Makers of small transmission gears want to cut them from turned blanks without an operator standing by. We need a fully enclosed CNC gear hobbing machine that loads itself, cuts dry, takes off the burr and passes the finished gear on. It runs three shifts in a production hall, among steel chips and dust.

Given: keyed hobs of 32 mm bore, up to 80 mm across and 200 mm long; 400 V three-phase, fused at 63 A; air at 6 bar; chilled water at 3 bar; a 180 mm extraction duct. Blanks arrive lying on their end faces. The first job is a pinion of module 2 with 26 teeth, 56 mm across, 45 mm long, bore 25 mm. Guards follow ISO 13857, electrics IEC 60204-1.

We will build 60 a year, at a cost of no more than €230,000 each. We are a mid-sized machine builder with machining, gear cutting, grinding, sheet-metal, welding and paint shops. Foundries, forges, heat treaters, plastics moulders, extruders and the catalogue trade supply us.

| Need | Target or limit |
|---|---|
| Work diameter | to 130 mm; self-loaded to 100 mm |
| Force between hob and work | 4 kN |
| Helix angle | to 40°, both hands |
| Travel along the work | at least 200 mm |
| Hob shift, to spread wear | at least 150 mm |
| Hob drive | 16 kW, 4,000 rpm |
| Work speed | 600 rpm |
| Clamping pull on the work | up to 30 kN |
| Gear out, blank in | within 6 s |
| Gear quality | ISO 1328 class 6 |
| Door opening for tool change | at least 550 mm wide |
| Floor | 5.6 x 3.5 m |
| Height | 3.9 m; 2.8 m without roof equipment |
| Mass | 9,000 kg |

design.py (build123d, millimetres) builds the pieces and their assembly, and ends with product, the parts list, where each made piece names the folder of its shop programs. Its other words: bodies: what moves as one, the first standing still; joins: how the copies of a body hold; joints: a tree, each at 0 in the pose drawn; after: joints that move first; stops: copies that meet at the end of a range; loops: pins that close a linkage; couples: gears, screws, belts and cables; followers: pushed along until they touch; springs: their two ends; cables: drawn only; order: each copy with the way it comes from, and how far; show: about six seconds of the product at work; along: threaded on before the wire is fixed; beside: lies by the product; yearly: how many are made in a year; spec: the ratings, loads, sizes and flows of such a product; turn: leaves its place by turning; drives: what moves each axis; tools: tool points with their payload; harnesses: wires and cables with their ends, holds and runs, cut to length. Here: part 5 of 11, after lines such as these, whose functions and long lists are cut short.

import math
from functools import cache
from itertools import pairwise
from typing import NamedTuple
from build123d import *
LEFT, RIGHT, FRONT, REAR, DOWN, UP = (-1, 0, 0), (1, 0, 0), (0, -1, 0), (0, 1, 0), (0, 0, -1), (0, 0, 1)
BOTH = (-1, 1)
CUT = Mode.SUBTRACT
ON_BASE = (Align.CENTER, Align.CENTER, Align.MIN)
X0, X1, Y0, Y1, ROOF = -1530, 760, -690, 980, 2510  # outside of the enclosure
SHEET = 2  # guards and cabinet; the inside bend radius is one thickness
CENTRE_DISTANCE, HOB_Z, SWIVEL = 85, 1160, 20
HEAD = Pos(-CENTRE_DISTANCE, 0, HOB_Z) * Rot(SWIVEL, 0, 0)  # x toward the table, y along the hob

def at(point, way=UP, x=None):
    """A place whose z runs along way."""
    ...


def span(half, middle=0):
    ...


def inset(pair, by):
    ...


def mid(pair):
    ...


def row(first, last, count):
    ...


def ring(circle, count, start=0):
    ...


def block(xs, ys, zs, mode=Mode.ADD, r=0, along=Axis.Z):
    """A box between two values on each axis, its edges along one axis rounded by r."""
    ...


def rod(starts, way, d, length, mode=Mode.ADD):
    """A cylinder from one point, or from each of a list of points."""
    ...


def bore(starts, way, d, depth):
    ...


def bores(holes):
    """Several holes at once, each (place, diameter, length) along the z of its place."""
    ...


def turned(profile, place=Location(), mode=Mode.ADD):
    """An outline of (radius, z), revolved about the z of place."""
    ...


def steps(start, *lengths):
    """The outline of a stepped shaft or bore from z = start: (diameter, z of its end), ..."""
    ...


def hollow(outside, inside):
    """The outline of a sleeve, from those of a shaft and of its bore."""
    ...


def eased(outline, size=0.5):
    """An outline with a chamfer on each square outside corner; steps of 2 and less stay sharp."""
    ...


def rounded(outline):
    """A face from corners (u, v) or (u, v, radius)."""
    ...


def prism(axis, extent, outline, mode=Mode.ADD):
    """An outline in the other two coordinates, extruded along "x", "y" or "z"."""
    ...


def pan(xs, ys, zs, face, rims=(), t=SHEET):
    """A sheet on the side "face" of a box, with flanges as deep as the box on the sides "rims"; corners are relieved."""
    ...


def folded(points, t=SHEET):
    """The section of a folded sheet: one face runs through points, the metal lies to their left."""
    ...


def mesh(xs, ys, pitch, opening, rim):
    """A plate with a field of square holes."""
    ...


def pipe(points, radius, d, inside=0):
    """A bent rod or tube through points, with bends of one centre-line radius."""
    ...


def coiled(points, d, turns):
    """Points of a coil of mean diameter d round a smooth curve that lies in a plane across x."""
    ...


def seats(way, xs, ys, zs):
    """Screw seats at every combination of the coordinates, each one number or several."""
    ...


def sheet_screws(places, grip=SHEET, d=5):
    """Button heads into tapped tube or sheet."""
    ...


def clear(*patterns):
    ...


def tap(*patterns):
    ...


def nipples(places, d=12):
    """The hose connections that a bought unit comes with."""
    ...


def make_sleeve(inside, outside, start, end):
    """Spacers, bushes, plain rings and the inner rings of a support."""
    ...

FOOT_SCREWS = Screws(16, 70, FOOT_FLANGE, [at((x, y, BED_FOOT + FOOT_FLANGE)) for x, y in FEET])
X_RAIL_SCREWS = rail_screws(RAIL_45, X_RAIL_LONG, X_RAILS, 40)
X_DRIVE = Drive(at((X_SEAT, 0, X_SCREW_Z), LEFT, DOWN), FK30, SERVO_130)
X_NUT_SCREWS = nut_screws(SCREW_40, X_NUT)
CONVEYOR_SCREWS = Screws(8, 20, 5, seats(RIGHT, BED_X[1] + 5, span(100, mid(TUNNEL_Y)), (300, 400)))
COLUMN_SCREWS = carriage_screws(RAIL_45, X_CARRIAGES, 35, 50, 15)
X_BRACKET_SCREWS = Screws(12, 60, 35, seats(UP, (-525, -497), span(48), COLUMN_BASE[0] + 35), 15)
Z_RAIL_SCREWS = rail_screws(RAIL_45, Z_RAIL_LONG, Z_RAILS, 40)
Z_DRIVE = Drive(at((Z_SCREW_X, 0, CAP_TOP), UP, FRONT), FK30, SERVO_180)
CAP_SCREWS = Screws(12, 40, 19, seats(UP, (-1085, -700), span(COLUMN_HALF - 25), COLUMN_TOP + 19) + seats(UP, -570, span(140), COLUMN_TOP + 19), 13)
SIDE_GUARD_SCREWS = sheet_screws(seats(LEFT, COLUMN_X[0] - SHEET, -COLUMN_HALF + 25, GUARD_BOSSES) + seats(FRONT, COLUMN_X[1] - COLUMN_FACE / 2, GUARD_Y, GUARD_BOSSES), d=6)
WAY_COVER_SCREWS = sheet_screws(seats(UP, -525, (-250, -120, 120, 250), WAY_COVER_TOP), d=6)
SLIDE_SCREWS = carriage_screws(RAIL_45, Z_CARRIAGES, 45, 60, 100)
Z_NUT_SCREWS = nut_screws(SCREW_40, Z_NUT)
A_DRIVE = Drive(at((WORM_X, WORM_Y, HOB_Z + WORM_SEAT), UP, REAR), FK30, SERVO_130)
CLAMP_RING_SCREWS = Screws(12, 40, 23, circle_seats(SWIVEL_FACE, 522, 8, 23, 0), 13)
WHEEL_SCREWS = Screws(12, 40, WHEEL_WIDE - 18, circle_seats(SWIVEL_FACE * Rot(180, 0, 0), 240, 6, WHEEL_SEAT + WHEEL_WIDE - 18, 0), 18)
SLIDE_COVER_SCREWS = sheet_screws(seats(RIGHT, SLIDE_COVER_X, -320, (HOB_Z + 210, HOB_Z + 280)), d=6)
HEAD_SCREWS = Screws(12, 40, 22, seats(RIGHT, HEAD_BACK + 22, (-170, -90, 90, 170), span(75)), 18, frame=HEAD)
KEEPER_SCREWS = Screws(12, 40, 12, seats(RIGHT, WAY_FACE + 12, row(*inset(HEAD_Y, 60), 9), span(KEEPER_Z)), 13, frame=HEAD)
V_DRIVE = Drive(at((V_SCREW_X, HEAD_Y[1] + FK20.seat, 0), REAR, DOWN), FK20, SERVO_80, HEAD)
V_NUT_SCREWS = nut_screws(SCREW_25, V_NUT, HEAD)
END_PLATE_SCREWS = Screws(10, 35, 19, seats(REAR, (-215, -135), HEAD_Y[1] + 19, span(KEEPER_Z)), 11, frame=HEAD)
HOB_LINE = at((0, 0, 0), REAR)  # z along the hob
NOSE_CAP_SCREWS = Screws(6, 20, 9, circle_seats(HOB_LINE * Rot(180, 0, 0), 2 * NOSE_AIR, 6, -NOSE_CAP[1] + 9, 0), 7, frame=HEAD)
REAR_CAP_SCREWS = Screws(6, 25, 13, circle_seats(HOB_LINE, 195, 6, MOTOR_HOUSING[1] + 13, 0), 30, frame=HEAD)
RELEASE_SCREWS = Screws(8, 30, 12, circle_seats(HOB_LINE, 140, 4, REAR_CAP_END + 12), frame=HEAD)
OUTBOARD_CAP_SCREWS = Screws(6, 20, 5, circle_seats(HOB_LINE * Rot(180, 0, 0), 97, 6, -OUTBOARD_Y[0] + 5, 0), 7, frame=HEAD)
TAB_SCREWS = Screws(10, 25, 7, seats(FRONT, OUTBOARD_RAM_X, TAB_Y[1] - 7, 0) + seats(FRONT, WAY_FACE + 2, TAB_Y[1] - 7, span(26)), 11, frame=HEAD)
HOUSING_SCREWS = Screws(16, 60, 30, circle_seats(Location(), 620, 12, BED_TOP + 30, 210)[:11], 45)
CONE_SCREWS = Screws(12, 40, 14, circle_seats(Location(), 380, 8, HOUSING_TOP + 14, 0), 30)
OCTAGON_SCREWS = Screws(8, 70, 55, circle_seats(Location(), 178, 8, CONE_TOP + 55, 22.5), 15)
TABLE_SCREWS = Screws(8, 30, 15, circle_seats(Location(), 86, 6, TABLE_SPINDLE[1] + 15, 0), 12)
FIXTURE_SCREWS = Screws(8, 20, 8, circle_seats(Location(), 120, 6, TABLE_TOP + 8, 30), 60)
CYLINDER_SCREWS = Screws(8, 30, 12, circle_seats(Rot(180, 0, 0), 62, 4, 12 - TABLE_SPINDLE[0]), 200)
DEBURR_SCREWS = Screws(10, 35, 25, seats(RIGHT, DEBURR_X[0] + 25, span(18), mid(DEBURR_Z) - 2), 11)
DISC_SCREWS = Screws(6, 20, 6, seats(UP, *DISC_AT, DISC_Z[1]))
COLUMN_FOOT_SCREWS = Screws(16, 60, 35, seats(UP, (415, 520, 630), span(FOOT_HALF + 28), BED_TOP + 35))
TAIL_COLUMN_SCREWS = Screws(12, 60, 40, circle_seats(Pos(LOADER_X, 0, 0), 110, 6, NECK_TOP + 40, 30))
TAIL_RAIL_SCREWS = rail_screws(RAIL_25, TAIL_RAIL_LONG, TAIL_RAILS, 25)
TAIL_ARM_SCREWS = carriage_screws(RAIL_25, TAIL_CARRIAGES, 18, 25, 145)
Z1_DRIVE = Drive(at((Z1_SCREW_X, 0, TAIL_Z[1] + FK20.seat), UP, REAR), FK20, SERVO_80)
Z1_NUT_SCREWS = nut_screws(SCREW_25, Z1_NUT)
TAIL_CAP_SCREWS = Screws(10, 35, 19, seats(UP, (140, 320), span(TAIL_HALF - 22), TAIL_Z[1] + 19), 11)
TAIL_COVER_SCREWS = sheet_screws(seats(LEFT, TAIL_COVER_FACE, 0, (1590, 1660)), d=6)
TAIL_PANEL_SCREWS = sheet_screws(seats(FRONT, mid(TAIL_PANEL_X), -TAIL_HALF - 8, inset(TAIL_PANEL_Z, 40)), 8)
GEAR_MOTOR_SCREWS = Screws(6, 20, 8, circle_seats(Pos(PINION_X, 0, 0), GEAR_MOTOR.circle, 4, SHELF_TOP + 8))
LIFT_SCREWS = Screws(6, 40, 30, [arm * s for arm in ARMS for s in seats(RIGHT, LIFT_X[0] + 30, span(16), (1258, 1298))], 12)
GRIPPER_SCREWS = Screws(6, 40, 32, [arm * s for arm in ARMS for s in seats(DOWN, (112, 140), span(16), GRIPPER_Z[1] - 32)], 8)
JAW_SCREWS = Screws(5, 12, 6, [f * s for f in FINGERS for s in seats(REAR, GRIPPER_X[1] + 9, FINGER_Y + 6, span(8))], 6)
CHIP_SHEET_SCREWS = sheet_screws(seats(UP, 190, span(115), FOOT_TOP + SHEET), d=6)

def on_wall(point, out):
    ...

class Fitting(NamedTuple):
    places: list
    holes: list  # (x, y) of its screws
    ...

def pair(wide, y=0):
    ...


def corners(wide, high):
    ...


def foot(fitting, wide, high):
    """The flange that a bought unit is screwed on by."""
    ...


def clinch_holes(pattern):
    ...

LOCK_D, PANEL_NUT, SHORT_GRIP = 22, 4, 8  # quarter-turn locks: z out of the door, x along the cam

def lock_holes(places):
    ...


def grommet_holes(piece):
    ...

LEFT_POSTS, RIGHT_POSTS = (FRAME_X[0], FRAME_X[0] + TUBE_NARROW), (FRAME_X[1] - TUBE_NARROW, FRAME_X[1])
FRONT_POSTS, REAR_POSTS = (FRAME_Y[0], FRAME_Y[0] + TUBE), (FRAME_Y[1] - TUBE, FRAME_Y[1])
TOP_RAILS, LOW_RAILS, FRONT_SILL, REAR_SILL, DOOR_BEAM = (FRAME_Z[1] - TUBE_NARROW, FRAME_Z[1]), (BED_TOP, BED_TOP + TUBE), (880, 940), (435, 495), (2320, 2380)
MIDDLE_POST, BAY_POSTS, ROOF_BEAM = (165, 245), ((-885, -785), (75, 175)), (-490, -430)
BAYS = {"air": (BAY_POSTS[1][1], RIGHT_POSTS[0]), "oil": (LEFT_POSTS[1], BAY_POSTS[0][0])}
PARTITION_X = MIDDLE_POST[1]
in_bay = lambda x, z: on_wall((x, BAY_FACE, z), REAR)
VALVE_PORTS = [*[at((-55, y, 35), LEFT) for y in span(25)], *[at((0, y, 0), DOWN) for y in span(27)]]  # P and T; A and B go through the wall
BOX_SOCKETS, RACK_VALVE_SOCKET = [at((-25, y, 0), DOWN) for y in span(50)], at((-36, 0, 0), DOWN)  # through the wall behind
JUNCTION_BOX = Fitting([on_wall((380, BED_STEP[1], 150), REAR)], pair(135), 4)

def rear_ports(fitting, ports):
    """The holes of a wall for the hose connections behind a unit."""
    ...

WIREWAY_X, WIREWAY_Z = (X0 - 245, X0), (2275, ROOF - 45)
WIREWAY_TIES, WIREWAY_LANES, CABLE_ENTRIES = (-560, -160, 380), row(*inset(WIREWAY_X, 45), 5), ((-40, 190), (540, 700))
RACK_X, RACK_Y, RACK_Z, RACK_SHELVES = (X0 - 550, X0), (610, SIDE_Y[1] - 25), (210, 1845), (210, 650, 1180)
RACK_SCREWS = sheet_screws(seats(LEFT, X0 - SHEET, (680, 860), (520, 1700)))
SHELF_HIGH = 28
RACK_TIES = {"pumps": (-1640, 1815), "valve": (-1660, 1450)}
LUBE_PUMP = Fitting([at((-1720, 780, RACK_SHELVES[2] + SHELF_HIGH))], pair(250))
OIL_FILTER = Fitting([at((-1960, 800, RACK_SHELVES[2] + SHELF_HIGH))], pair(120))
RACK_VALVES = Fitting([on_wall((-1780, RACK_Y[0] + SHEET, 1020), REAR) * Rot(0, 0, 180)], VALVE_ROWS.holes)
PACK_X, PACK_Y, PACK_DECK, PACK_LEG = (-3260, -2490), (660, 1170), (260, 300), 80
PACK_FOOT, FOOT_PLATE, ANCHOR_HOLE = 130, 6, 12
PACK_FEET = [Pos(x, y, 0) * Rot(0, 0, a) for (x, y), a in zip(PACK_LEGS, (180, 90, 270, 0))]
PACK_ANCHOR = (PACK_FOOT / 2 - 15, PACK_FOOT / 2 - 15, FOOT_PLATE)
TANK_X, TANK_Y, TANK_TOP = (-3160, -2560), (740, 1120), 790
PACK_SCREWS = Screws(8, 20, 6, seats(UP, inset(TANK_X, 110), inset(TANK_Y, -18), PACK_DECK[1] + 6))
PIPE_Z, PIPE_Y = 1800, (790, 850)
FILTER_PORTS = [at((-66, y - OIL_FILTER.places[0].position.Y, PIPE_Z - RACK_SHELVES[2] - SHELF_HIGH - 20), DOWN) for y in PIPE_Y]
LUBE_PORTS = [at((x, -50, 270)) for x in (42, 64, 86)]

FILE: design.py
OIL_ENTRY, LUBE_ENTRY, PARTITION_ENTRY = (X0, 490, 1020), (X0, 680, 1590), (PARTITION_X, 660, 2400)  # holes for hoses


def make_rack():
    with BuildPart() as rack:
        pan(RACK_X, RACK_Y, RACK_Z, FRONT, (LEFT, RIGHT))
        for y in PIPE_Y:
            block(span(5, RACK_X[0]), span(17, y), (PIPE_Z - 17, RACK_Z[1] + 20), CUT, 16, Axis.X)
        bore(LUBE_ENTRY, LEFT, 50, SHEET)
        rear_ports(RACK_VALVES, [*VALVE_PORTS, RACK_VALVE_SOCKET])
        bore([(x + side, RACK_Y[0], z) for x, z in RACK_TIES.values() for side in span(8)], REAR, 7, SHEET)  # for cable ties
        clear(RACK_SCREWS)
        tap(RACK_VALVES.screws())
    return rack.part


@cache
def make_rack_shelf():
    z = RACK_SHELVES[2]
    with BuildPart() as shelf:
        pan(inset(RACK_X, SHEET), (RACK_Y[0] + 6, RACK_Y[1]), (z, z + SHELF_HIGH), UP, (LEFT, RIGHT, REAR))
        bore([((OIL_FILTER.places[0] * port).position.X, y, z) for port, y in zip(FILTER_PORTS, inset(PIPE_Y, -25))], UP, 36, SHELF_HIGH)
        tap(LUBE_PUMP.screws(), OIL_FILTER.screws())
    return shelf.part


def make_lube_pump():
    with BuildPart() as pump:
        foot(LUBE_PUMP, 272, 150)
        block(span(112), span(80), (0, 270), r=20)
        block(inset(span(112), 4), inset(span(80), 4), (6, 230), CUT, 16)
        rod((-30, 0, 270), UP, 110, 130)
        rod((70, 30, 270), UP, 45, 30)
        nipples(LUBE_PORTS, 8)
    return pump.part


def make_oil_filter():
    with BuildPart() as vessel:
        foot(OIL_FILTER, 142, 90)
        turned([(0, 0), (48, 0), (48, 330), (30, 380), (30, 560), (50, 570), (50, 700), (22, 720), (22, 900), (0, 900)])
        turned(steps(10, (86, 320)), mode=CUT)
        block((-80, 0), (-30, 70), span(20, PIPE_Z - RACK_SHELVES[2] - SHELF_HIGH), r=5)  # ports of both pipes
        nipples(FILTER_PORTS)
        for port in FILTER_PORTS:
            bores([(port * Pos(0, 0, -20), 6, 20), (port * at((-14, 0, -20), RIGHT), OIL_TUBE[1], 22)])
    return vessel.part


def make_pack_deck():
    with BuildPart() as deck:
        pan(PACK_X, PACK_Y, PACK_DECK, UP, (LEFT, RIGHT, FRONT, REAR), 4)
        tap(PACK_SCREWS)
    return deck.part


@cache
def make_pack_foot():
    with BuildPart() as plate:
        block(span(PACK_FOOT / 2), span(PACK_FOOT / 2), (0, FOOT_PLATE), r=8)
        bore(PACK_ANCHOR, DOWN, ANCHOR_HOLE, FOOT_PLATE)
    return plate.part


@cache
def make_floor_anchor(grip):
    """What stands above the floor; its washer lies on z = 0."""
    with BuildPart() as anchor:
        turned(eased(steps(-grip, (10, 0), (20, 2), (10, 22 - grip)), 0.5))
        prism("z", (2, 10), ring(17 / math.cos(math.pi / 6), 6))
    return anchor.part


def make_power_pack():
    """Tank, pump motor, valve block, filter, accumulator and terminal box."""
    with BuildPart() as pack:
        block(TANK_X, TANK_Y, (PACK_DECK[1], TANK_TOP), r=15)
        block(inset(TANK_X, 30), inset(TANK_Y, -34), (PACK_DECK[1], PACK_DECK[1] + 6))
        block(inset(TANK_X, 3), inset(TANK_Y, 3), (PACK_DECK[1] + 8, TANK_TOP - 8), CUT, 12)
        turned([(0, 0), (125, 0), (125, 60), (100, 70), (100, 330), (85, 380), (0, 380)], Pos(-2800, 880, TANK_TOP))
        block((-2720, -2600), (990, 1100), (TANK_TOP, TANK_TOP + 190), r=5)
        rod([(-2760, 1045, TANK_TOP + z) for z in (70, 140)], RIGHT, 42, 200)
        rod((-3050, 1030, TANK_TOP), UP, 90, 130)
        rod((-3060, 850, TANK_TOP), UP, 130, 260)
        block((TANK_X[1], TANK_X[1] + 90), (670, 955), (500, 1097), r=8, along=Axis.X)
        for x in (TANK_X[0] + 20, TANK_X[1] - 30):  # lifting eyes
            block((x, x + 10), (1020, 1110), (TANK_TOP, TANK_TOP + 100), r=30, along=Axis.X)
            bore((x, 1065, TANK_TOP + 58), RIGHT, 44, 10)
        bore([(-2640, y, TANK_TOP) for y in PIPE_Y], DOWN, 32, 8)
        clear(PACK_SCREWS)
    return pack.part


OIL_PATH, OIL_BEND, OIL_TUBE = [(RACK_X[0] + 40, PIPE_Y[0], PIPE_Z), (-2640, PIPE_Y[0], PIPE_Z), (-2640, PIPE_Y[0], TANK_TOP - 8)], 90, (32, 26)


def make_oil_pipe():
    with BuildPart() as line:
        pipe(OIL_PATH, OIL_BEND, *OIL_TUBE)
    return line.part


# ---------------------------------------------------------------- cabinet

CAB_FRONT, CAB_Z, PLINTH = -1320, (200, 2000), 200
CABINETS = {"control": ((-1680, -880), -720), "power": ((-3380, -1680), -920)}  # x, back
CAB_DOOR, CAB_DOOR_Z, CAB_LAP, CAB_HINGE_Z = 20, (245, 1975), 28, (415, 1130, 1850)
DOOR_FACE, HINGE_OUT, HINGE_BACK = CAB_FRONT - CAB_DOOR, 8, 4
NARROW_DOOR, WIDE_DOOR = 374, 574
CAB_DOORS = {"isolator": (-2894, NARROW_DOOR, -1), "power": (-2294, WIDE_DOOR, -1), "cooler": (-1700, WIDE_DOOR, -1), "left control": (-1660, NARROW_DOOR, 1), "right control": (-900, NARROW_DOOR, -1)}  # x of the hinged edge, width, way to the free edge
PANEL_FACE, PANEL_DOOR_Y = CABINETS["control"][0][1] + CAB_DOOR, (-1300, -745)
CAB_SWING = {"isolator": 95, "power": 92, "cooler": 95, "left control": 95, "right control": 172, "panel": 52}
CAB_LOCK_IN, CAB_CAM, CAB_GRIP = 46, 36, CAB_DOOR + SHEET


def door_xs(name):
    edge, wide, way = CAB_DOORS[name]
    return tuple(sorted((edge, edge + way * wide)))


CAB_LOCKS = {name: at((edge + way * (wide - CAB_LOCK_IN), DOOR_FACE, 1110), FRONT, (way, 0, 0)) for name, (edge, wide, way) in CAB_DOORS.items()}
CAB_LOCKS["panel"] = at((PANEL_FACE, PANEL_DOOR_Y[0] + CAB_LOCK_IN, 365), RIGHT, FRONT)
CAB_HINGES = {name: [at((edge - way * HINGE_OUT, DOOR_FACE + HINGE_BACK, z), FRONT, (way, 0, 0)) for z in CAB_HINGE_Z] for name, (edge, wide, way) in CAB_DOORS.items()}
CAB_HINGES["panel"] = [at((PANEL_FACE - HINGE_BACK, PANEL_DOOR_Y[1] + HINGE_OUT, z), RIGHT, FRONT) for z in CAB_HINGE_Z]
PLINTH_COVERS = [((-1665, -895), [(-1500, 150), (-1060, 150)]), ((-3270, -1695), [(-3120, 150), (-2490, 150), (-1850, 150)])]
PLINTH_SCREWS = [sheet_screws([at((x, DOOR_FACE, z), FRONT) for x, z in spots], d=6) for _, spots in PLINTH_COVERS]
BAYING_SCREWS = sheet_screws(seats(RIGHT, CABINETS["control"][0][0] + SHEET, (-1270, -980), (400, 1800)))
HOOD_X, HOOD_Y, HOOD_TOP = (-1960, -1320), (-1200, Y0 - 4), 2465
HOOD_HOLE = (-1800, HOOD_Y[0], CAB_Z[1] + 35)
HOOD_SCREWS = sheet_screws(seats(UP, inset(HOOD_X, -15), (-1160, -960), CAB_Z[1] + SHEET))
BACK_LEFT, BACK_WIDE, BACK_DEEP, BACK_TOP, BACK_SHEET = -3570, 1570, 170, 2215, 2.5
BACK_WALL = at((BACK_LEFT + BACK_WIDE / 2, CABINETS["power"][1], BACK_TOP / 2), REAR, UP)
BACK_SCREWS = sheet_screws(seats(REAR, (-3340, -2700, -2060), CABINETS["power"][1] + BACK_SHEET, (240, 1960)), BACK_SHEET)
PANEL_Y, PANEL_WIDE, PANEL_PROUD, PANEL_DEEP, STOP_DEEP = -1014, 483, 6, 30, 45
PANELS = {"screen": (1432, 1742), "machine": (1273, 1428), "buttons": (950, 1269)}
PANEL_FITTINGS = {k: Fitting([on_wall((PANEL_FACE, PANEL_Y, mid(zs)), RIGHT)], corners(PANEL_WIDE - 16, zs[1] - zs[0] - 24), PANEL_PROUD - 3) for k, zs in PANELS.items()}
COUNTER = Fitting([on_wall((PANEL_FACE, -988, 1792), RIGHT)], pair(84))
KEYBOARD_TRAY = Fitting([on_wall((PANEL_FACE, PANEL_Y, 831), RIGHT)], corners(480, 60), SHEET)
KEYBOARD_LEAD, LEAD_HOLE = at((-100, 30, 0), DOWN), 24
GUN_REST = 786
COOLER = Fitting([on_wall((-1995, DOOR_FACE, 1140), FRONT)], corners(380, 1590))
POCKET = Fitting([on_wall((-2585, DOOR_FACE, 725), FRONT)], pair(300, 190), SHEET)
SHEET_HOLDER = Fitting([on_wall((-1100, DOOR_FACE, 1390), FRONT)], pair(200, 135))
CUP_HOLDER = Fitting([on_wall((-1015, DOOR_FACE, 1140), FRONT)], pair(110, 40), 4)
DOOR_GRIP = Fitting([on_wall((-3216, DOOR_FACE, 985), FRONT)], [(0, -88), (0, 88)])
ISOLATOR_HANDLE = Fitting([on_wall((-3330, CAB_FRONT, 1540), FRONT)], [(0, -108), (0, 108)])
RESISTOR = Fitting([at((-2515, -1095, CAB_Z[1]))], corners(520, 260))
TOWER = Fitting([at((-2873, -1084, CAB_Z[1]))], ring(54, 3))
TOWER_POLE, TOWER_LAMP = 980, 64
CAB_END = CABINETS["power"][0][0]
AIR_UNIT = Fitting([on_wall((CAB_END, -1090, 1420), LEFT)], [(0, -240), (0, 240)])
AIR_PORTS = [at((0, 330, 65), REAR), at((75, 225, 65), REAR)]  # from the plant; to the machine
END_FILTER = Fitting([on_wall((CAB_END, -1170, 1850), LEFT)], corners(180, 180))
PLATE_FACE = CABINETS["power"][1] - 24
on_plate = lambda x, z: on_wall((x, PLATE_FACE, z), FRONT)
SERVO_DRIVES = Fitting([on_plate(x, 1600) for x in row(-2560, -1790, 8)], [(0, -200), (0, 200)])
INFEED = Fitting([on_plate(-2740, 1600), on_plate(-2740, 700)], corners(150, 400))
MAIN_SWITCH = Fitting([on_plate(-3180, 1600)], [(0, -110), (0, 110)])
CONTROL_FACE = CABINETS["control"][1] - 24
on_control = lambda x, z: on_wall((x, CONTROL_FACE, z), FRONT)
CONTROL_UNIT = Fitting([on_control(-1500, 1600)], SERVO_DRIVES.holes)


def plinth(kind):
    xs, back = CABINETS[kind]
    with BuildPart() as base:
        pan(xs, (CAB_FRONT, back), (0, PLINTH), DOWN, (LEFT, RIGHT, FRONT, REAR))
        bore(PLINTH_ANCHORS[kind], DOWN, ANCHOR_HOLE, SHEET)
    return base.part


def make_control_plinth():
    return plinth("control")


def make_power_plinth():
    return plinth("power")


@cache
def make_standoff():
    with BuildPart() as standoff:
        turned(hollow(steps(-CAB_DOOR, (30, 2 - CAB_DOOR), (12, -SHEET)), steps(-CAB_DOOR, (6, -SHEET))))
    return standoff.part


def plinth_cover(k):
    with BuildPart() as cover:
        pan(PLINTH_COVERS[k][0], (DOOR_FACE, CAB_FRONT), (8, PLINTH - 4), FRONT, (LEFT, RIGHT, UP, DOWN))
        clear(PLINTH_SCREWS[k])
    return cover.part


def make_control_plinth_cover():
    return plinth_cover(0)


def make_power_plinth_cover():
    return plinth_cover(1)


def shell(kind):
    xs, back = CABINETS[kind]
    pan(xs, (CAB_FRONT + SHEET, back), (CAB_Z[0], CAB_Z[1] - SHEET), REAR, (LEFT, RIGHT))
    block(span(5, CABINETS["control"][0][0]), (-1230, -1020), (500, 1700), CUT, 20, Axis.X)  # between the two


def make_control_shell():
    with BuildPart() as body:
        shell("control")
        block(span(5, CABINETS["control"][0][1]), inset(PANEL_DOOR_Y, CAB_LAP), inset(CAB_DOOR_Z, CAB_LAP), CUT, 6, Axis.X)
        clear(BAYING_SCREWS)
    return body.part


def make_power_shell():
    with BuildPart() as body:
        shell("power")
        _, y, z = END_FILTER.places[0].position
        block(span(5, CAB_END), span(80, y), span(80, z), CUT, 6, Axis.X)
        tap(BAYING_SCREWS, BACK_SCREWS, AIR_UNIT.screws(), END_FILTER.screws())
    return body.part


def cabinet_front(kind, doors, *patterns):
    with BuildPart() as front:
        block(CABINETS[kind][0], (CAB_FRONT, CAB_FRONT + SHEET), (CAB_Z[0], CAB_Z[1] - SHEET))
        for name in doors:
            block(inset(door_xs(name), CAB_LAP), span(5, CAB_FRONT), inset(CAB_DOOR_Z, CAB_LAP), CUT, 6, Axis.Y)
        tap(*patterns)
    return front.part


def make_control_front():
    return cabinet_front("control", ("left control", "right control"))


def make_power_front():
    return cabinet_front("power", ("isolator", "power", "cooler"), ISOLATOR_HANDLE.screws())


def cabinet_roof(kind, cable_hole, *patterns):
    xs, back = CABINETS[kind]
    with BuildPart() as roof:
        block(xs, (CAB_FRONT, back), (CAB_Z[1] - SHEET, CAB_Z[1]))
        block(cable_hole, (-1160, -980), span(5, CAB_Z[1]), CUT, 20)
        if kind == "power":
            grommet_holes("Power roof")
            bore(MAINS_ENTRY.position, DOWN, MAINS_GLAND + 0.5, SHEET)
            bore(TOWER.places[0].position, DOWN, LEAD_HOLE, SHEET)
        tap(HOOD_SCREWS, *patterns)
    return roof.part


def make_control_roof():
    return cabinet_roof("control", (-1620, -1380))


def make_power_roof():
    return cabinet_roof("power", (-1920, -1730), RESISTOR.screws(), TOWER.screws())


def mounting_plate(kind, face, *patterns):
    xs, back = CABINETS[kind]
    with BuildPart() as plate:
        pan(inset(xs, 60), (face, back - SHEET), inset(CAB_Z, 110), FRONT, (LEFT, RIGHT), 3)
        bore([tuple(Vector(x, face, z) + Vector(way).cross(Vector(REAR)) * side) for x, z, way in PLATE_TIES.values() for side in span(10)], REAR, 9, 3)  # for cable ties
        tap(*patterns)
    return plate.part


def make_control_plate():
    return mounting_plate("control", CONTROL_FACE, *(f.screws() for f in (CONTROL_UNIT, TOP_HATS, DUCTS)))


def make_power_plate():
    return mounting_plate("power", PLATE_FACE, *(f.screws() for f in (SERVO_DRIVES, INFEED, MAIN_SWITCH, LINE_CONTACTOR, TOP_HATS, DUCTS, EARTH_BAR)))


def cabinet_door(name, *patterns):
    with BuildPart() as door:
        pan(door_xs(name), (DOOR_FACE, CAB_FRONT), CAB_DOOR_Z, FRONT, (LEFT, RIGHT, UP, DOWN))
        lock_holes([CAB_LOCKS[name]])
        if name == "cooler":
            clinch_holes(COOLER.screws())
            for zs in ((500, 800), (1500, 1800)):
                block(span(150, COOLER.places[0].position.X), span(5, DOOR_FACE), zs, CUT, 6, Axis.Y)
        tap(*patterns)
    return door.part


def make_isolator_door():
    return cabinet_door("isolator", DOOR_GRIP.screws())


def make_power_door():
    return cabinet_door("power", POCKET.screws())


def make_cooler_door():
    return cabinet_door("cooler")


def make_left_control_door():
    return cabinet_door("left control")


def make_right_control_door():
    return cabinet_door("right control", SHEET_HOLDER.screws(), CUP_HOLDER.screws())


def make_panel_door():
    with BuildPart() as door:
        pan((PANEL_FACE - CAB_DOOR, PANEL_FACE), PANEL_DOOR_Y, CAB_DOOR_Z, RIGHT, (FRONT, REAR, UP, DOWN))
        for zs in PANELS.values():
            block(span(5, PANEL_FACE), span(PANEL_WIDE / 2 - 20, PANEL_Y), inset(zs, 10), CUT)
        lock_holes([CAB_LOCKS["panel"]])
        rear_ports(KEYBOARD_TRAY, [KEYBOARD_LEAD])
        bore(COUNTER.places[0].position, LEFT, LEAD_HOLE, SHEET)
        tap(*(f.screws() for f in (*PANEL_FITTINGS.values(), COUNTER, KEYBOARD_TRAY)))
    return door.part


@cache
def make_weld_hinge(side):
    """Along y; side -1 is welded to the cabinet and has the pin, side 1 to the door's rim."""
    back = HINGE_BACK - CAB_DOOR
    with BuildPart() as half:
        for ys in [span(19.9)] if side > 0 else [(-45, -20), (20, 45)]:
            rod((0, ys[0], 0), REAR, 14, ys[1] - ys[0])
            block((0, HINGE_OUT) if side > 0 else span(4), ys, span(3, -3) if side > 0 else (back, 0))
        rod((0, -45, 0), REAR, 7.1 if side > 0 else 7, 90, CUT if side > 0 else Mode.ADD)
    return half.part


def make_hood():
    (left, right), low = HOOD_X, CAB_Z[1]
    with BuildPart() as hood:
        prism("y", inset(HOOD_Y, SHEET), folded([(left - 28, low), (left + SHEET, low), (left + SHEET, HOOD_TOP - SHEET), (right - SHEET, HOOD_TOP - SHEET), (right - SHEET, low), (right + 28, low)]))
        clear(HOOD_SCREWS)
    return hood.part


def make_hood_front():
    with BuildPart() as front:
        block(HOOD_X, (HOOD_Y[0], HOOD_Y[0] + SHEET), (CAB_Z[1], HOOD_TOP), r=4, along=Axis.Y)
        bore(HOOD_HOLE, REAR, 40, SHEET)
    return front.part


def make_hood_back():
    with BuildPart() as back:
        block(HOOD_X, (HOOD_Y[1] - SHEET, HOOD_Y[1]), (CAB_Z[1], HOOD_TOP), r=4, along=Axis.Y)
        block(inset(WIREWAY_X, 15), span(5, HOOD_Y[1]), inset(WIREWAY_Z, 15), CUT, 20, Axis.Y)
    return back.part


def make_services_wall():
    with BuildPart() as wall:
        pan(span(BACK_TOP / 2), span(BACK_WIDE / 2), (0, BACK_DEEP), DOWN, (FRONT, REAR, RIGHT), BACK_SHEET)
        clear(BACK_SCREWS.placed(BACK_WALL.inverse()))
    return wall.part


def keys(x, y, columns, rows, pitch=(17, 17)):
    """The middles of a field of keys, from its upper left one."""
    return [(x + i * pitch[0], y - k * pitch[1]) for i in range(columns) for k in range(rows)]


KEY = 13
KEY_FIELDS = {"screen": keys(-196, 85, 1, 8, (0, 21)) + keys(92, 87, 1, 8, (0, 21)) + keys(-196, -106, 10, 2, (32, 20)) + keys(120, 110, 6, 5) + keys(120, 12, 3, 3) + keys(176, 28, 3, 4) + keys(120, -54, 6, 1),
              "machine": keys(-112, 38, 3, 5, (19, 22)) + keys(-46, 38, 3, 5, (20, 22)) + keys(22, 38, 3, 5, (20, 22)) + keys(105, -48, 2, 1, (20, 0)) + keys(168, -48, 2, 1, (20, 0)),
              "buttons": keys(-8, 118, 5, 2, (33, 64)) + keys(-186, 118, 1, 1) + keys(-136, 54, 2, 1, (42, 0))}
SCREEN = ((-176, 74), (-88, 106))
BUTTONS = keys(-8, 92, 5, 2, (33, 64)) + keys(-184, 46, 1, 1) + keys(-136, 28, 2, 1, (46, 0)) + keys(-136, 92, 1, 1)
STOP_AT, DIALS = (-172, 14), ((120, 16), (186, 16))
SERVICE_PORTS = [(128, -92), (194, -92)]


@cache
def make_keys(kind):
    """A mat behind the front plate, with keys that stand through it."""
    wide, high = PANEL_WIDE - 50, PANELS[kind][1] - PANELS[kind][0] - 30
    with BuildPart() as mat:
        block(span(wide / 2), span(high / 2), (0, 1.5))
        with Locations(*[(x, y, 1.5) for x, y in KEY_FIELDS[kind]]):
            Box(*((24, 22) if kind == "buttons" else (KEY, KEY)), PANEL_PROUD, align=ON_BASE)
        if kind == "buttons":
            rod([(x, y, 0) for x, y in BUTTONS], UP, 22, PANEL_PROUD + 10)
        if kind == "machine":
            bore((*STOP_AT, 0), UP, 22.3, 2)
    return mat.part


def make_screen():
    with BuildPart() as glass:
        block(*SCREEN, (PANEL_PROUD - 3, PANEL_PROUD - 1))
    return glass.part


def make_panel(kind):
    high = PANELS[kind][1] - PANELS[kind][0]
    with BuildPart() as panel:
        block(span(PANEL_WIDE / 2), span(high / 2), (0, PANEL_PROUD), r=3)
        block(span(PANEL_WIDE / 2 - 22), span(high / 2 - 12), (-PANEL_DEEP, 0))
        add(make_keys(kind), mode=CUT)
        if kind == "screen":
            block(*SCREEN, (PANEL_PROUD - 3, PANEL_PROUD), CUT)
        if kind == "machine":
            rod([(x, y, PANEL_PROUD) for x, y in DIALS], UP, 34, 16)  # overrides for spindle and feed
            bore((*STOP_AT, -PANEL_DEEP), UP, 22.3, PANEL_DEEP + PANEL_PROUD)
        if kind == "buttons":
            for x, y in BUTTONS:
                add(Pos(x, y, 0) * make_sleeve(22, 29, PANEL_PROUD, PANEL_PROUD + 8))
            for x, y in SERVICE_PORTS:  # sockets under flaps
                block(span(31, x), span(60, y), (PANEL_PROUD, PANEL_PROUD + 20), r=4)
                rod((x - 24, y + 54, PANEL_PROUD + 20), RIGHT, 12, 48)
            block(span(36, 0), span(36, -82), (PANEL_PROUD, PANEL_PROUD + 8), r=4)  # hour meter
        clear(PANEL_FITTINGS[kind].own()._replace(sink=3))
    return panel.part


def make_stop_collar():
    with BuildPart() as guard:
        turned(steps(-STOP_DEEP, (LOCK_D, PANEL_PROUD), (78, PANEL_PROUD + 4), (44, PANEL_PROUD + 16)))
    return guard.part


def make_stop_button():
    with BuildPart() as mushroom:
        turned([(0, 22), (12, 22), (12, 30), (22, 32), (22, 42), (14, 48), (0, 49)])
    return mushroom.part


def make_counter():
    with BuildPart() as counter:
        foot(COUNTER, 100, 80)
        for y in span(20):
            block(span(34), span(17, y), (0, 7), r=2)
    return counter.part


def make_keyboard_tray():
    with BuildPart() as tray:
        block(span(270), span(89), (0, 60))
        chamfer(tray.edges().group_by(Axis.Z)[-1], 3)
        block(span(268), span(87), (SHEET, 58), CUT)
        block(span(252), (-42, 68), (50, 60), CUT)
        lug = KEYBOARD_TRAY.places[0].inverse() * Pos(*BLOW_GUN[:2], GUN_REST)  # for the blow gun
        x, y, z = lug.position
        block(span(17, x), (y - 6, y), (58, z + 17))
        bore((x, y, z), FRONT, 19, 6)
        bore(KEYBOARD_LEAD.position, UP, LEAD_HOLE, SHEET)
        clear(KEYBOARD_TRAY.own())
    return tray.part


def make_keyboard():
    with BuildPart() as board:
        block(span(225), (-20, 66), (SHEET, 24), r=3)
        with Locations(*[(x, 32, 24) for x in row(-180, 180, 13)]):
            Box(22, 28, 5, align=ON_BASE)
    return board.part


def make_cooler():
    wide, high, deep = 430, 1560, 320
    with BuildPart() as cooler:
        with BuildSketch(Plane.XZ.offset(-high / 2)):
            with BuildLine():
                Polyline((-wide / 2, deep - 35), (-wide / 2, 0), (wide / 2, 0), (wide / 2, deep - 35))
                ThreePointArc((wide / 2, deep - 35), (0, deep), (-wide / 2, deep - 35))
            make_face()
        extrude(amount=high)
        foot(COOLER, wide - 20, high + 56)
        block(span(wide / 2), span(1.5, 480), (deep - 45, deep), CUT)
        for outline in COOLER_GRILLES:
            prism("z", (deep - 30, deep), outline, CUT)
    return cooler.part


COOLER_GRILLES = [[(-165, 510), (165, 510), (165, 750), (-165, 750)], [(-70, 150), (70, 150), (150, 420), (-150, 420)], [(-150, -420), (150, -420), (150, -250), (80, -140), (-80, -140), (-150, -250)], [(-190, -75), (190, -75), (190, 25), (-190, 25)]]


def make_cooler_grille(k):
    outline = COOLER_GRILLES[k]
    low, top = min(y for x, y in outline), max(y for x, y in outline)
    with BuildPart() as grille:
        prism("z", (290, 300), outline)
        if k < 3:
            with Locations(*[(0, y, 296) for y in row(low + 12, top - 12, int(top - low) // 18)]):
                Box(400, 8, 5, align=ON_BASE, mode=CUT)
    return grille.part


def make_pocket():
    with BuildPart() as pocket:
        block(span(170), span(205), (0, 50), r=5, along=Axis.Y)
        block(span(168), (-203, 205), (SHEET, 48), CUT)
        block(span(170), (170, 205), (SHEET, 50), CUT)
        clear(POCKET.own())
    return pocket.part


def make_sheet_holder():
    with BuildPart() as holder:
        foot(SHEET_HOLDER, 290, 300)
        block(span(145), (-150, 120), (0, 12))
    return holder.part


def make_cup_holder():
    with BuildPart() as holder:
        block(span(80), span(70), (0, 140))
        block(span(76), (-66, 70), (4, 136), CUT)
        clear(CUP_HOLDER.own())
    return holder.part


def make_tub():
    with BuildPart() as tub:
        turned([(0, 0), (48, 0), (53, 200), (57, 200), (57, 218), (0, 218)])
        turned([(0, 2), (46, 2), (51, 200), (51, 216), (0, 216)], mode=CUT)
    return tub.part


def make_door_grip():
    with BuildPart() as grip:
        foot(DOOR_GRIP, 32, 200)
        block(span(12), span(76), (0, 20), r=6)
    return grip.part


def make_isolator_handle():
    with BuildPart() as handle:
        foot(ISOLATOR_HANDLE, 56, 240)
        block(span(24), span(95), (0, 35), r=6)
        prism("x", span(9), [(-20, 35), (20, 35), (125, 75), (118, 92), (-20, 60)])
    return handle.part


def make_resistor():
    with BuildPart() as box:
        block(span(245), span(175), (65, 285), r=3)
        block(span(243), span(173), (67, 283), CUT)
        for x, y in RESISTOR.holes:
            block(span(18, math.copysign(220, x)), span(20, y), (0, 66))
            block((math.copysign(210, x), math.copysign(275, x)), span(20, y), (0, 3))
        clear(RESISTOR.own())
    return box.part


def make_tower_pole():
    with BuildPart() as pole:
        turned(steps(0, (72, 3), (36, 25), (25, TOWER_POLE - 30), (68, TOWER_POLE)))
        clear(TOWER.own())
    return pole.part


@cache
def make_tower_lamp():
    with BuildPart() as lamp:
        turned([(0, 0), (33, 0), (35, 4), (35, TOWER_LAMP - 4), (33, TOWER_LAMP), (0, TOWER_LAMP)])
    return lamp.part


def make_air_unit():
    """Lockable shut-off valve, filter and dryer, G1/2."""
    with BuildPart() as unit:
        foot(AIR_UNIT, 70, 510)
        turned([(0, -200), (30, -200), (45, -180), (45, 130), (30, 150), (14, 150), (14, 330), (0, 330)], at((0, 0, 65), REAR))
        for y in span(100):
            block(span(25), span(10, y), (0, 40))
        block((0, 110), (160, 225), (35, 100), r=8)
        rod((0, -200, 65), FRONT, 18, 40)
        nipples(AIR_PORTS)
    return unit.part


def make_end_filter():
    with BuildPart() as grille:
        foot(END_FILTER, 204, 204)
        with Locations(*[(0, y, 3) for y in row(-70, 70, 9)]):
            Box(160, 10, 9, align=ON_BASE)
    return grille.part


AIR_HOSE_X, BLOW_GUN, BLOW_HOSE_Y = CAB_END - 65, (PANEL_FACE + 78, -1020, 720), Y0 - 30
AIR_HOSE = [(AIR_HOSE_X, -1090, 1180), *coiled([(AIR_HOSE_X + x, y, z) for x, y, z in ((0, -1095, 1060), (-20, -1110, 760), (-70, -1050, 520), (-130, -975, 520), (-165, -960, 760), (-170, -955, 1120))], 44, 30)]
BLOW_HOSE = [(-615, Y0 - 40, 800), (-590, Y0 - 62, 835), (-450, BLOW_HOSE_Y, 825), (-405, BLOW_HOSE_Y, 700), (-395, BLOW_HOSE_Y, 440),
             *coiled([(-470, -734, 370), (-500, -750, 190), (-590, -790, 118), (-720, -860, 120), (-800, -900, 200), (-805, -925, 380)], 46, 18), (-800, -950, 470), (*BLOW_GUN[:2], 640), BLOW_GUN]


def make_blow_gun():
    x, y, z = BLOW_GUN
    with BuildPart() as gun:
        turned([(0, 0), (6, 0), (9, 15), (9, GUN_REST - z), (13, GUN_REST - z), (13, 115), (5, 130), (4, 165), (0, 165)], Pos(x, y, z))
    return gun.part


def make_air_outlet():
    with BuildPart() as outlet:
        turned(steps(-12, (LOCK_D, 0), (30, 8), (24, 40)))
    return outlet.part


# ---------------------------------------------------------------- switchgear and cable entries

class Device(NamedTuple):  # z points off the mounting plate, y up
    wide: float
    ys: tuple
    deep: float


DRIVE_MODULE, INFEED_MODULE, ISOLATOR, CONTACTOR = Device(100, span(190), 270), Device(200, span(190), 270), Device(105, span(100), 120), Device(75, span(55), 130)
STARTER, BREAKER, SUPPLY, IO_MODULE, SAFETY_RELAY = Device(45, (-122, 48), 97), Device(45, span(48), 97), Device(100, span(62), 150), Device(100, span(55), 75), Device(45, span(50), 115)
STRIP_WAYS, STRIP_PITCH, POLE_PITCH, TERMINAL_DEEP = 24, 6, 14, 35
STRIP = Device(STRIP_WAYS * STRIP_PITCH, span(30), 50)
POWER_ROW, CONTROL_ROW, ROW_LONG, TOP_HAT_Z, DUCT_ROW_Z = -2250, mid(CABINETS["control"][0]), 600, (1080, 720), (1260, 860)
TOP_HAT_WIDE, TOP_HAT_HIGH, TOP_HAT_BASE, TOP_HAT_SHEET = 35, 7.5, 27, 1  # IEC 60715 TH 35-7.5
DUCT_WIDE, DUCT_DEEP, DUCT_WALL, DUCT_SLOT, DUCT_PITCH = 60, 80, 2, 12, 25


def in_rows(zs):
    return [on_plate(POWER_ROW, z) for z in zs] + [on_control(CONTROL_ROW, z) for z in zs]


TOP_HATS, DUCTS = Fitting(in_rows(TOP_HAT_Z), pair(ROW_LONG - 30), TOP_HAT_SHEET), Fitting(in_rows(DUCT_ROW_Z), pair(ROW_LONG - 100), DUCT_WALL)
LINE_CONTACTOR = Fitting([on_plate(-3192, 1200)], [(0, -66), (0, 66)])
EARTH_BAR, EARTH_BLOCK, EARTH_WAYS = Fitting([on_plate(POWER_ROW, 420)], pair(180)), Device(156, span(8), TERMINAL_DEEP + 8), row(-60, 60, 5)
FEEDERS = [TOP_HATS.places[0] * Pos(-225 + k * BREAKER.wide, 0, 0) for k in range(5)]  # hydraulic pump, lubrication pump, chip conveyor; 24 V supply, cooler
COMB_AT, COMB_HIGH, COMB_PIN = FEEDERS[2] * Pos(0, BREAKER.ys[1], TERMINAL_DEEP), 20, 4
ON_RAILS = {
    "Motor starter": (STARTER, 1, FEEDERS[:3]), "Breaker": (BREAKER, 1, FEEDERS[3:]), "Power supply": (SUPPLY, 3, [TOP_HATS.places[2] * Pos(-175, 0, 0)]),
    "IO module": (IO_MODULE, 3, [TOP_HATS.places[2] * Pos(-25, 0, 0)]), "Safety relay": (SAFETY_RELAY, 3, [TOP_HATS.places[2] * Pos(x, 0, 0) for x in (112, 187)]),
}  # size, number of its rail, places
STRIPS = [TOP_HATS.places[1] * Pos(170, 0, 0), TOP_HATS.places[3] * Pos(-25, 0, 0)]
PLATE_TIES = {"filter": (-3000, 1020, RIGHT), "busbar": (-2980, 1330, DOWN), "comb": (-2700, 1138, RIGHT), "earth high": (-3080, 1200, DOWN), "earth middle": (-3080, 900, DOWN),
              "earth low": (-3080, 600, DOWN), "earth corner": (-3000, 345, RIGHT), "filter earth": (-2450, 490, LEFT), "power earth": (-2075, 480, RIGHT),
              "earth": (-2700, 345, RIGHT), "control earth": (-1900, 360, RIGHT), "cooler loop": (-2025, 560, DOWN), "door loop": (-1180, 520, DOWN), "field": (-1480, 560, LEFT)}  # x, z, way of the wires
MAINS_ENTRY, MAINS_GLAND, MAINS_D = at((MAIN_SWITCH.places[0].position.X, PLATE_FACE - 75, CAB_Z[1])), 32, 21  # M32 x 1.5
SEAL_IN, SEAL_WIDE, SEAL_HIGH = 6, 14, 20  # from the door's edge, wide, free height
inside_door = lambda x, z: on_wall((x, DOOR_FACE + SHEET, z), REAR)
inside_panel = lambda y, z: on_wall((PANEL_FACE - SHEET, y, z), LEFT)
DOOR_SEALS = {wide: {f"{name.capitalize()} door": inside_door(mid(door_xs(name)), mid(CAB_DOOR_Z)) for name in CAB_DOORS if CAB_DOORS[name][1] == wide} for wide in (NARROW_DOOR, WIDE_DOOR)}
EARTH_TAGS = {"cooler": ("Cooler door", inside_door(-1770, 800)), "panel": ("Panel door", inside_panel(-850, 880))}
GROMMETS = {
    "front lock": ("Lower panel", on_wall((440, Y0, 592), FRONT)), "bolt switch": ("Roof", at((275, -560, ROOF))), "resistor": ("Power roof", at((-2680, -1095, CAB_Z[1]))),
    "pumps": ("Wireway", at((WIREWAY_LANES[3], 510, WIREWAY_Z[0]), DOWN)), "valve": ("Wireway", at((WIREWAY_LANES[4], 490, WIREWAY_Z[0]), DOWN)),
    "oil bay in": ("Oil bay", in_bay(-1380, 2400)), "oil bay out": ("Oil bay", at((BAYS["oil"][1] - SHEET, 780, 2420), LEFT)), "air bay": ("Air bay", at((BAYS["air"][0] + SHEET, 780, 2420), RIGHT)),
    "switches": ("Oil bay", in_bay(-1040, 2040)), "jaw switch": ("Front partition", on_wall((PARTITION_X, -400, 700), LEFT)),
}
TIE_BASES = {
    "cooler": ("Cooler door", inside_door(-1810, 560)), "panel": ("Panel door", inside_panel(-950, 660)),
    "riser": ("Power shell", on_wall((CABINETS["power"][0][1] - SHEET, -990, 1300), LEFT)),
    "low front": ("Right low rail", at((mid(RIGHT_POSTS), -400, LOW_RAILS[1]))), "low rear": ("Right low rail", at((mid(RIGHT_POSTS), 380, LOW_RAILS[1]))),
    "top": ("Right top rail", at((mid(RIGHT_POSTS), 0, TOP_RAILS[0]), DOWN)), "beam": ("Roof beam", at((mid(ROOF_BEAM), 780, TOP_RAILS[0]), DOWN)),
    "air hose": ("Power roof", at((-2900, -1165, CAB_Z[1]))), "sill": ("Front sill", at((0, mid(FRONT_POSTS), FRONT_SILL[0]), DOWN)),
}


@cache
def make_module(size, holes):
    """A book-shaped unit for the mounting plate."""
    with BuildPart() as module:
        foot(Fitting([], list(holes)), size.wide, 2 * size.ys[1] + 44)
        block(span(size.wide / 2), size.ys, (0, size.deep), r=3)
        block(span(size.wide / 2 - 12), (size.ys[0] + 20, 0), (size.deep - 10, size.deep), CUT)
    return module.part


@cache
def make_top_hat():
    t, base, brim = TOP_HAT_SHEET, TOP_HAT_BASE / 2, TOP_HAT_WIDE / 2
    half = [(base, 0), (base, TOP_HAT_HIGH - t), (brim, TOP_HAT_HIGH - t), (brim, TOP_HAT_HIGH), (base - t, TOP_HAT_HIGH), (base - t, t)]
    with BuildPart() as rail:
        prism("x", span(ROW_LONG / 2), half + [(-y, z) for y, z in half[::-1]])
        clear(TOP_HATS.own())
    return rail.part


@cache
def make_duct():
    with BuildPart() as duct:
        block(span(ROW_LONG / 2), span(DUCT_WIDE / 2), (0, DUCT_DEEP))
        block(span(ROW_LONG / 2), span(DUCT_WIDE / 2 - DUCT_WALL), (DUCT_WALL, DUCT_DEEP - DUCT_WALL), CUT)
        block(span(ROW_LONG / 2), span(8), (DUCT_WALL, DUCT_DEEP), CUT)  # the fingers close over the wires
        with Locations((0, 0, 12)), GridLocations(DUCT_PITCH, 0, ROW_LONG // DUCT_PITCH - 1, 1):
            Box(DUCT_SLOT, DUCT_WIDE, DUCT_DEEP, align=ON_BASE, mode=CUT)
        clear(DUCTS.own())
    return duct.part


def rail_housing(size, screws):
    """Two sprung hooks for the top-hat rail; the terminal screws lie in shoulders above and below the front."""
    xs, brim, under, shoulder = span(size.wide / 2), TOP_HAT_WIDE / 2, TOP_HAT_HIGH - TOP_HAT_SHEET, size.deep - 12
    block(xs, size.ys, (TOP_HAT_HIGH, shoulder))
    block(xs, inset(size.ys, 18), (shoulder, size.deep))
    for s in BOTH:
        hook = [(0, TOP_HAT_HIGH), (0, under), (-0.4, under), (0.3, 3), (1.2, 3), (1.2, TOP_HAT_HIGH)]
        prism("x", inset(xs, 4), [(s * (brim + y), z) for y, z in hook[::s]])
    bore([(x, y, shoulder) for x in screws for y in inset(size.ys, 9)], DOWN, 4.5, 2)


@cache
def make_feeder(size):
    """A motor-protective breaker; the starter has its contactor below it."""
    poles = row(*span(POLE_PITCH), 3)
    with BuildPart() as feeder:
        rail_housing(size, poles)
        rod((0, 8, size.deep), UP, 28, 4)
        block(span(3), span(14, 8), (size.deep, size.deep + 14), r=2)
        bore([(x, size.ys[1], TERMINAL_DEEP) for x in poles], FRONT, COMB_PIN - 0.04, 14)  # sprung sockets for the busbar
        if size is STARTER:
            block(span(size.wide / 2), span(6, BREAKER.ys[0]), (60, size.deep), CUT)
    return feeder.part


def make_busbar():
    long = len(FEEDERS) * BREAKER.wide
    with BuildPart() as comb:
        block(span(long / 2), (0, COMB_HIGH), span(20), r=3, along=Axis.X)
        rod([(x + pole, 0, 0) for x in row(*span((long - BREAKER.wide) / 2), len(FEEDERS)) for pole in row(*span(POLE_PITCH), 3)], FRONT, COMB_PIN, 12)
    return comb.part


@cache
def make_rail_unit(size):
    with BuildPart() as unit:
        rail_housing(size, row(*span(size.wide / 2 - 6), int(size.wide // 7)))
        rod([(8 - size.wide / 2, y, size.deep) for y in (0, 9, 18)], UP, 4, 1)  # lamps
    return unit.part


@cache
def make_terminal_strip():
    with BuildPart() as strip:
        rail_housing(STRIP, row(*span((STRIP.wide - STRIP_PITCH) / 2), STRIP_WAYS))
        with Locations((0, 0, STRIP.deep - 10)), GridLocations(STRIP_PITCH, 0, STRIP_WAYS - 1, 1):
            Box(0.6, STRIP.ys[1], 10, align=ON_BASE, mode=CUT)
    return strip.part


def make_earth_bar():
    with BuildPart() as bar:
        foot(EARTH_BAR, 200, 20)
        block(span(EARTH_BLOCK.wide / 2), EARTH_BLOCK.ys, (0, EARTH_BLOCK.deep))
        rod([(x, 0, EARTH_BLOCK.deep) for x in EARTH_WAYS], UP, 9, 5)
    return bar.part


@cache
def make_earth_tag():
    """Its blade of 6.3 x 0.8 (DIN 46244) points down."""
    with BuildPart() as tag:
        turned(steps(0, (14, 1.5), (8, 7)))
        block(span(3.15), (-13, 0), (6.2, 7))
    return tag.part


def make_mains_gland():
    with BuildPart() as gland:
        turned(eased(steps(-10, (MAINS_GLAND, 34)), 1))
        for zs in ((0, 6), (12, 28)):
            prism("z", zs, ring(36 / math.cos(math.pi / 6), 6))
        bore((0, 0, -10), UP, MAINS_D, 44)
    return gland.part


@cache
def make_door_seal(wide):
    """At its free height; the shut door squeezes it from both sides."""
    xs, ys = (span(side / 2 - SEAL_IN) for side in (wide, CAB_DOOR_Z[1] - CAB_DOOR_Z[0]))
    zs = span(SEAL_HIGH / 2, (CAB_DOOR - SHEET) / 2)
    with BuildPart() as seal:
        block(xs, ys, zs, r=SEAL_WIDE + 10)
        block(inset(xs, SEAL_WIDE), inset(ys, SEAL_WIDE), zs, CUT, 10)
    return seal.part


# ---------------------------------------------------------------- platform and step

PLATFORM_X, PLATFORM_Y, PLATFORM_TOP = (-790, 300), (-1440, -662), 80
STEP_X, STEP_Y, STEP_TOP, STEP_TUBE = (-590, 70), (1090, 1450), 290, 40
GRATING = 25


def make_platform_pan():
    with BuildPart() as base:
        pan(PLATFORM_X, PLATFORM_Y, (0, PLATFORM_TOP - GRATING), UP, (LEFT, RIGHT, FRONT, REAR), 3)
        for xs in ((PLATFORM_X[0] + 50, mid(PLATFORM_X) - 20), (mid(PLATFORM_X) + 20, PLATFORM_X[1] - 50)):
            block(xs, inset(PLATFORM_Y, 50), (0, PLATFORM_TOP), CUT, 10)
    return base.part


def make_grating(xs, ys, top):
    with BuildPart() as grating:
        prism("z", (top - GRATING, top), mesh(xs, ys, 33, 30, 3))
    return grating.part


def make_step_tread():
    with BuildPart() as tread:
        pan(STEP_X, STEP_Y, (STEP_TOP - 55, STEP_TOP - 10), UP, (LEFT, RIGHT, FRONT, REAR), 3)
        block(inset(STEP_X, 60), inset(STEP_Y, 60), (0, STEP_TOP), CUT, 10)
    return tread.part


STEP_LEGS = [(x, y) for x in inset(STEP_X, STEP_TUBE / 2 + 6) for y in inset(STEP_Y, STEP_TUBE / 2 + 6)]

STEP_TAB, STEP_TAB_LONG = Pos(STEP_LEGS[-1][0] + STEP_TUBE / 2, STEP_LEGS[-1][1], 0), 60
PLINTH_ANCHORS = {"control": (-1000, -820, SHEET), "power": (-3250, -1000, SHEET)}
ANCHORS = [*(place * Pos(PACK_ANCHOR) for place in PACK_FEET[::3]), STEP_TAB * Pos(STEP_TAB_LONG - 20, 0, FOOT_PLATE)]


def make_step_tab():
    with BuildPart() as tab:
        prism("z", (0, FOOT_PLATE), rounded([(0, -STEP_TUBE / 2), (STEP_TAB_LONG, -STEP_TUBE / 2, 8), (STEP_TAB_LONG, STEP_TUBE / 2, 8), (0, STEP_TUBE / 2)]))
        bore((STEP_TAB_LONG - 20, 0, 0), UP, ANCHOR_HOLE, FOOT_PLATE)
    return tab.part

# ---------------------------------------------------------------- assembly

def head_way(way):
    return tuple((Rot(SWIVEL, 0, 0) * Pos(*way)).position)


def head_point(*point):
    return tuple((HEAD * Pos(*point)).position)


HOB_WAY, HOB_BACK, HEAD_UP, HEAD_DOWN = (head_way(way) for way in (REAR, FRONT, UP, DOWN))
ON_HOB = HEAD * HOB_LINE

SCREWS = {
    "Foot screw": FOOT_SCREWS, "Chip conveyor screw": CONVEYOR_SCREWS, "Junction box screw": JUNCTION_BOX.screws(), "X rail screw": X_RAIL_SCREWS, "X nut screw": X_NUT_SCREWS,
    "X support screw": X_DRIVE.support_screws(), "X lantern screw": X_DRIVE.lantern_screws(), "X motor screw": X_DRIVE.motor_screws(), "Bearing cap screw": OCTAGON_SCREWS,
    "Table cone screw": CONE_SCREWS, "Clamp cylinder screw": CYLINDER_SCREWS, "Table screw": TABLE_SCREWS, "Table housing screw": HOUSING_SCREWS, "Fixture screw": FIXTURE_SCREWS,
    "Deburring bracket screw": DEBURR_SCREWS, "Deburring disc screw": DISC_SCREWS, "Column foot screw": COLUMN_FOOT_SCREWS, "Chip sheet screw": CHIP_SHEET_SCREWS, "Lift screw": LIFT_SCREWS,
    "Gripper screw": GRIPPER_SCREWS, "Jaw screw": JAW_SCREWS, "Tailstock column screw": TAIL_COLUMN_SCREWS, "Loader motor screw": GEAR_MOTOR_SCREWS, "Z1 rail screw": TAIL_RAIL_SCREWS,
    "Tailstock arm screw": TAIL_ARM_SCREWS, "Z1 nut screw": Z1_NUT_SCREWS, "Tailstock cap screw": TAIL_CAP_SCREWS, "Z1 support screw": Z1_DRIVE.support_screws(),
    "Z1 lantern screw": Z1_DRIVE.lantern_screws(), "Z1 motor screw": Z1_DRIVE.motor_screws(), "Tailstock cover screw": TAIL_COVER_SCREWS, "Tailstock panel screw": TAIL_PANEL_SCREWS,
    "Column screw": COLUMN_SCREWS, "X bracket screw": X_BRACKET_SCREWS, "Way cover screw": WAY_COVER_SCREWS, "Z rail screw": Z_RAIL_SCREWS, "Column guard screw": SIDE_GUARD_SCREWS,
    "Worm wheel screw": WHEEL_SCREWS, "Clamp ring screw": CLAMP_RING_SCREWS, "A support screw": A_DRIVE.support_screws(), "A lantern screw": A_DRIVE.lantern_screws(),
    "A motor screw": A_DRIVE.motor_screws(), "Axial slide screw": SLIDE_SCREWS, "Slide cover screw": SLIDE_COVER_SCREWS, "Z nut screw": Z_NUT_SCREWS, "Column cap screw": CAP_SCREWS,
    "Z support screw": Z_DRIVE.support_screws(), "Z lantern screw": Z_DRIVE.lantern_screws(), "Z motor screw": Z_DRIVE.motor_screws(), "Swivel head screw": HEAD_SCREWS,
    "Nose cap screw": NOSE_CAP_SCREWS, "Rear cap screw": REAR_CAP_SCREWS, "Release unit screw": RELEASE_SCREWS, "Outboard rod screw": TAB_SCREWS, "Outboard cap screw": OUTBOARD_CAP_SCREWS,
    "Keeper screw": KEEPER_SCREWS, "V nut screw": V_NUT_SCREWS, "Head end plate screw": END_PLATE_SCREWS, "V support screw": V_DRIVE.support_screws(), "V lantern screw": V_DRIVE.lantern_screws(),
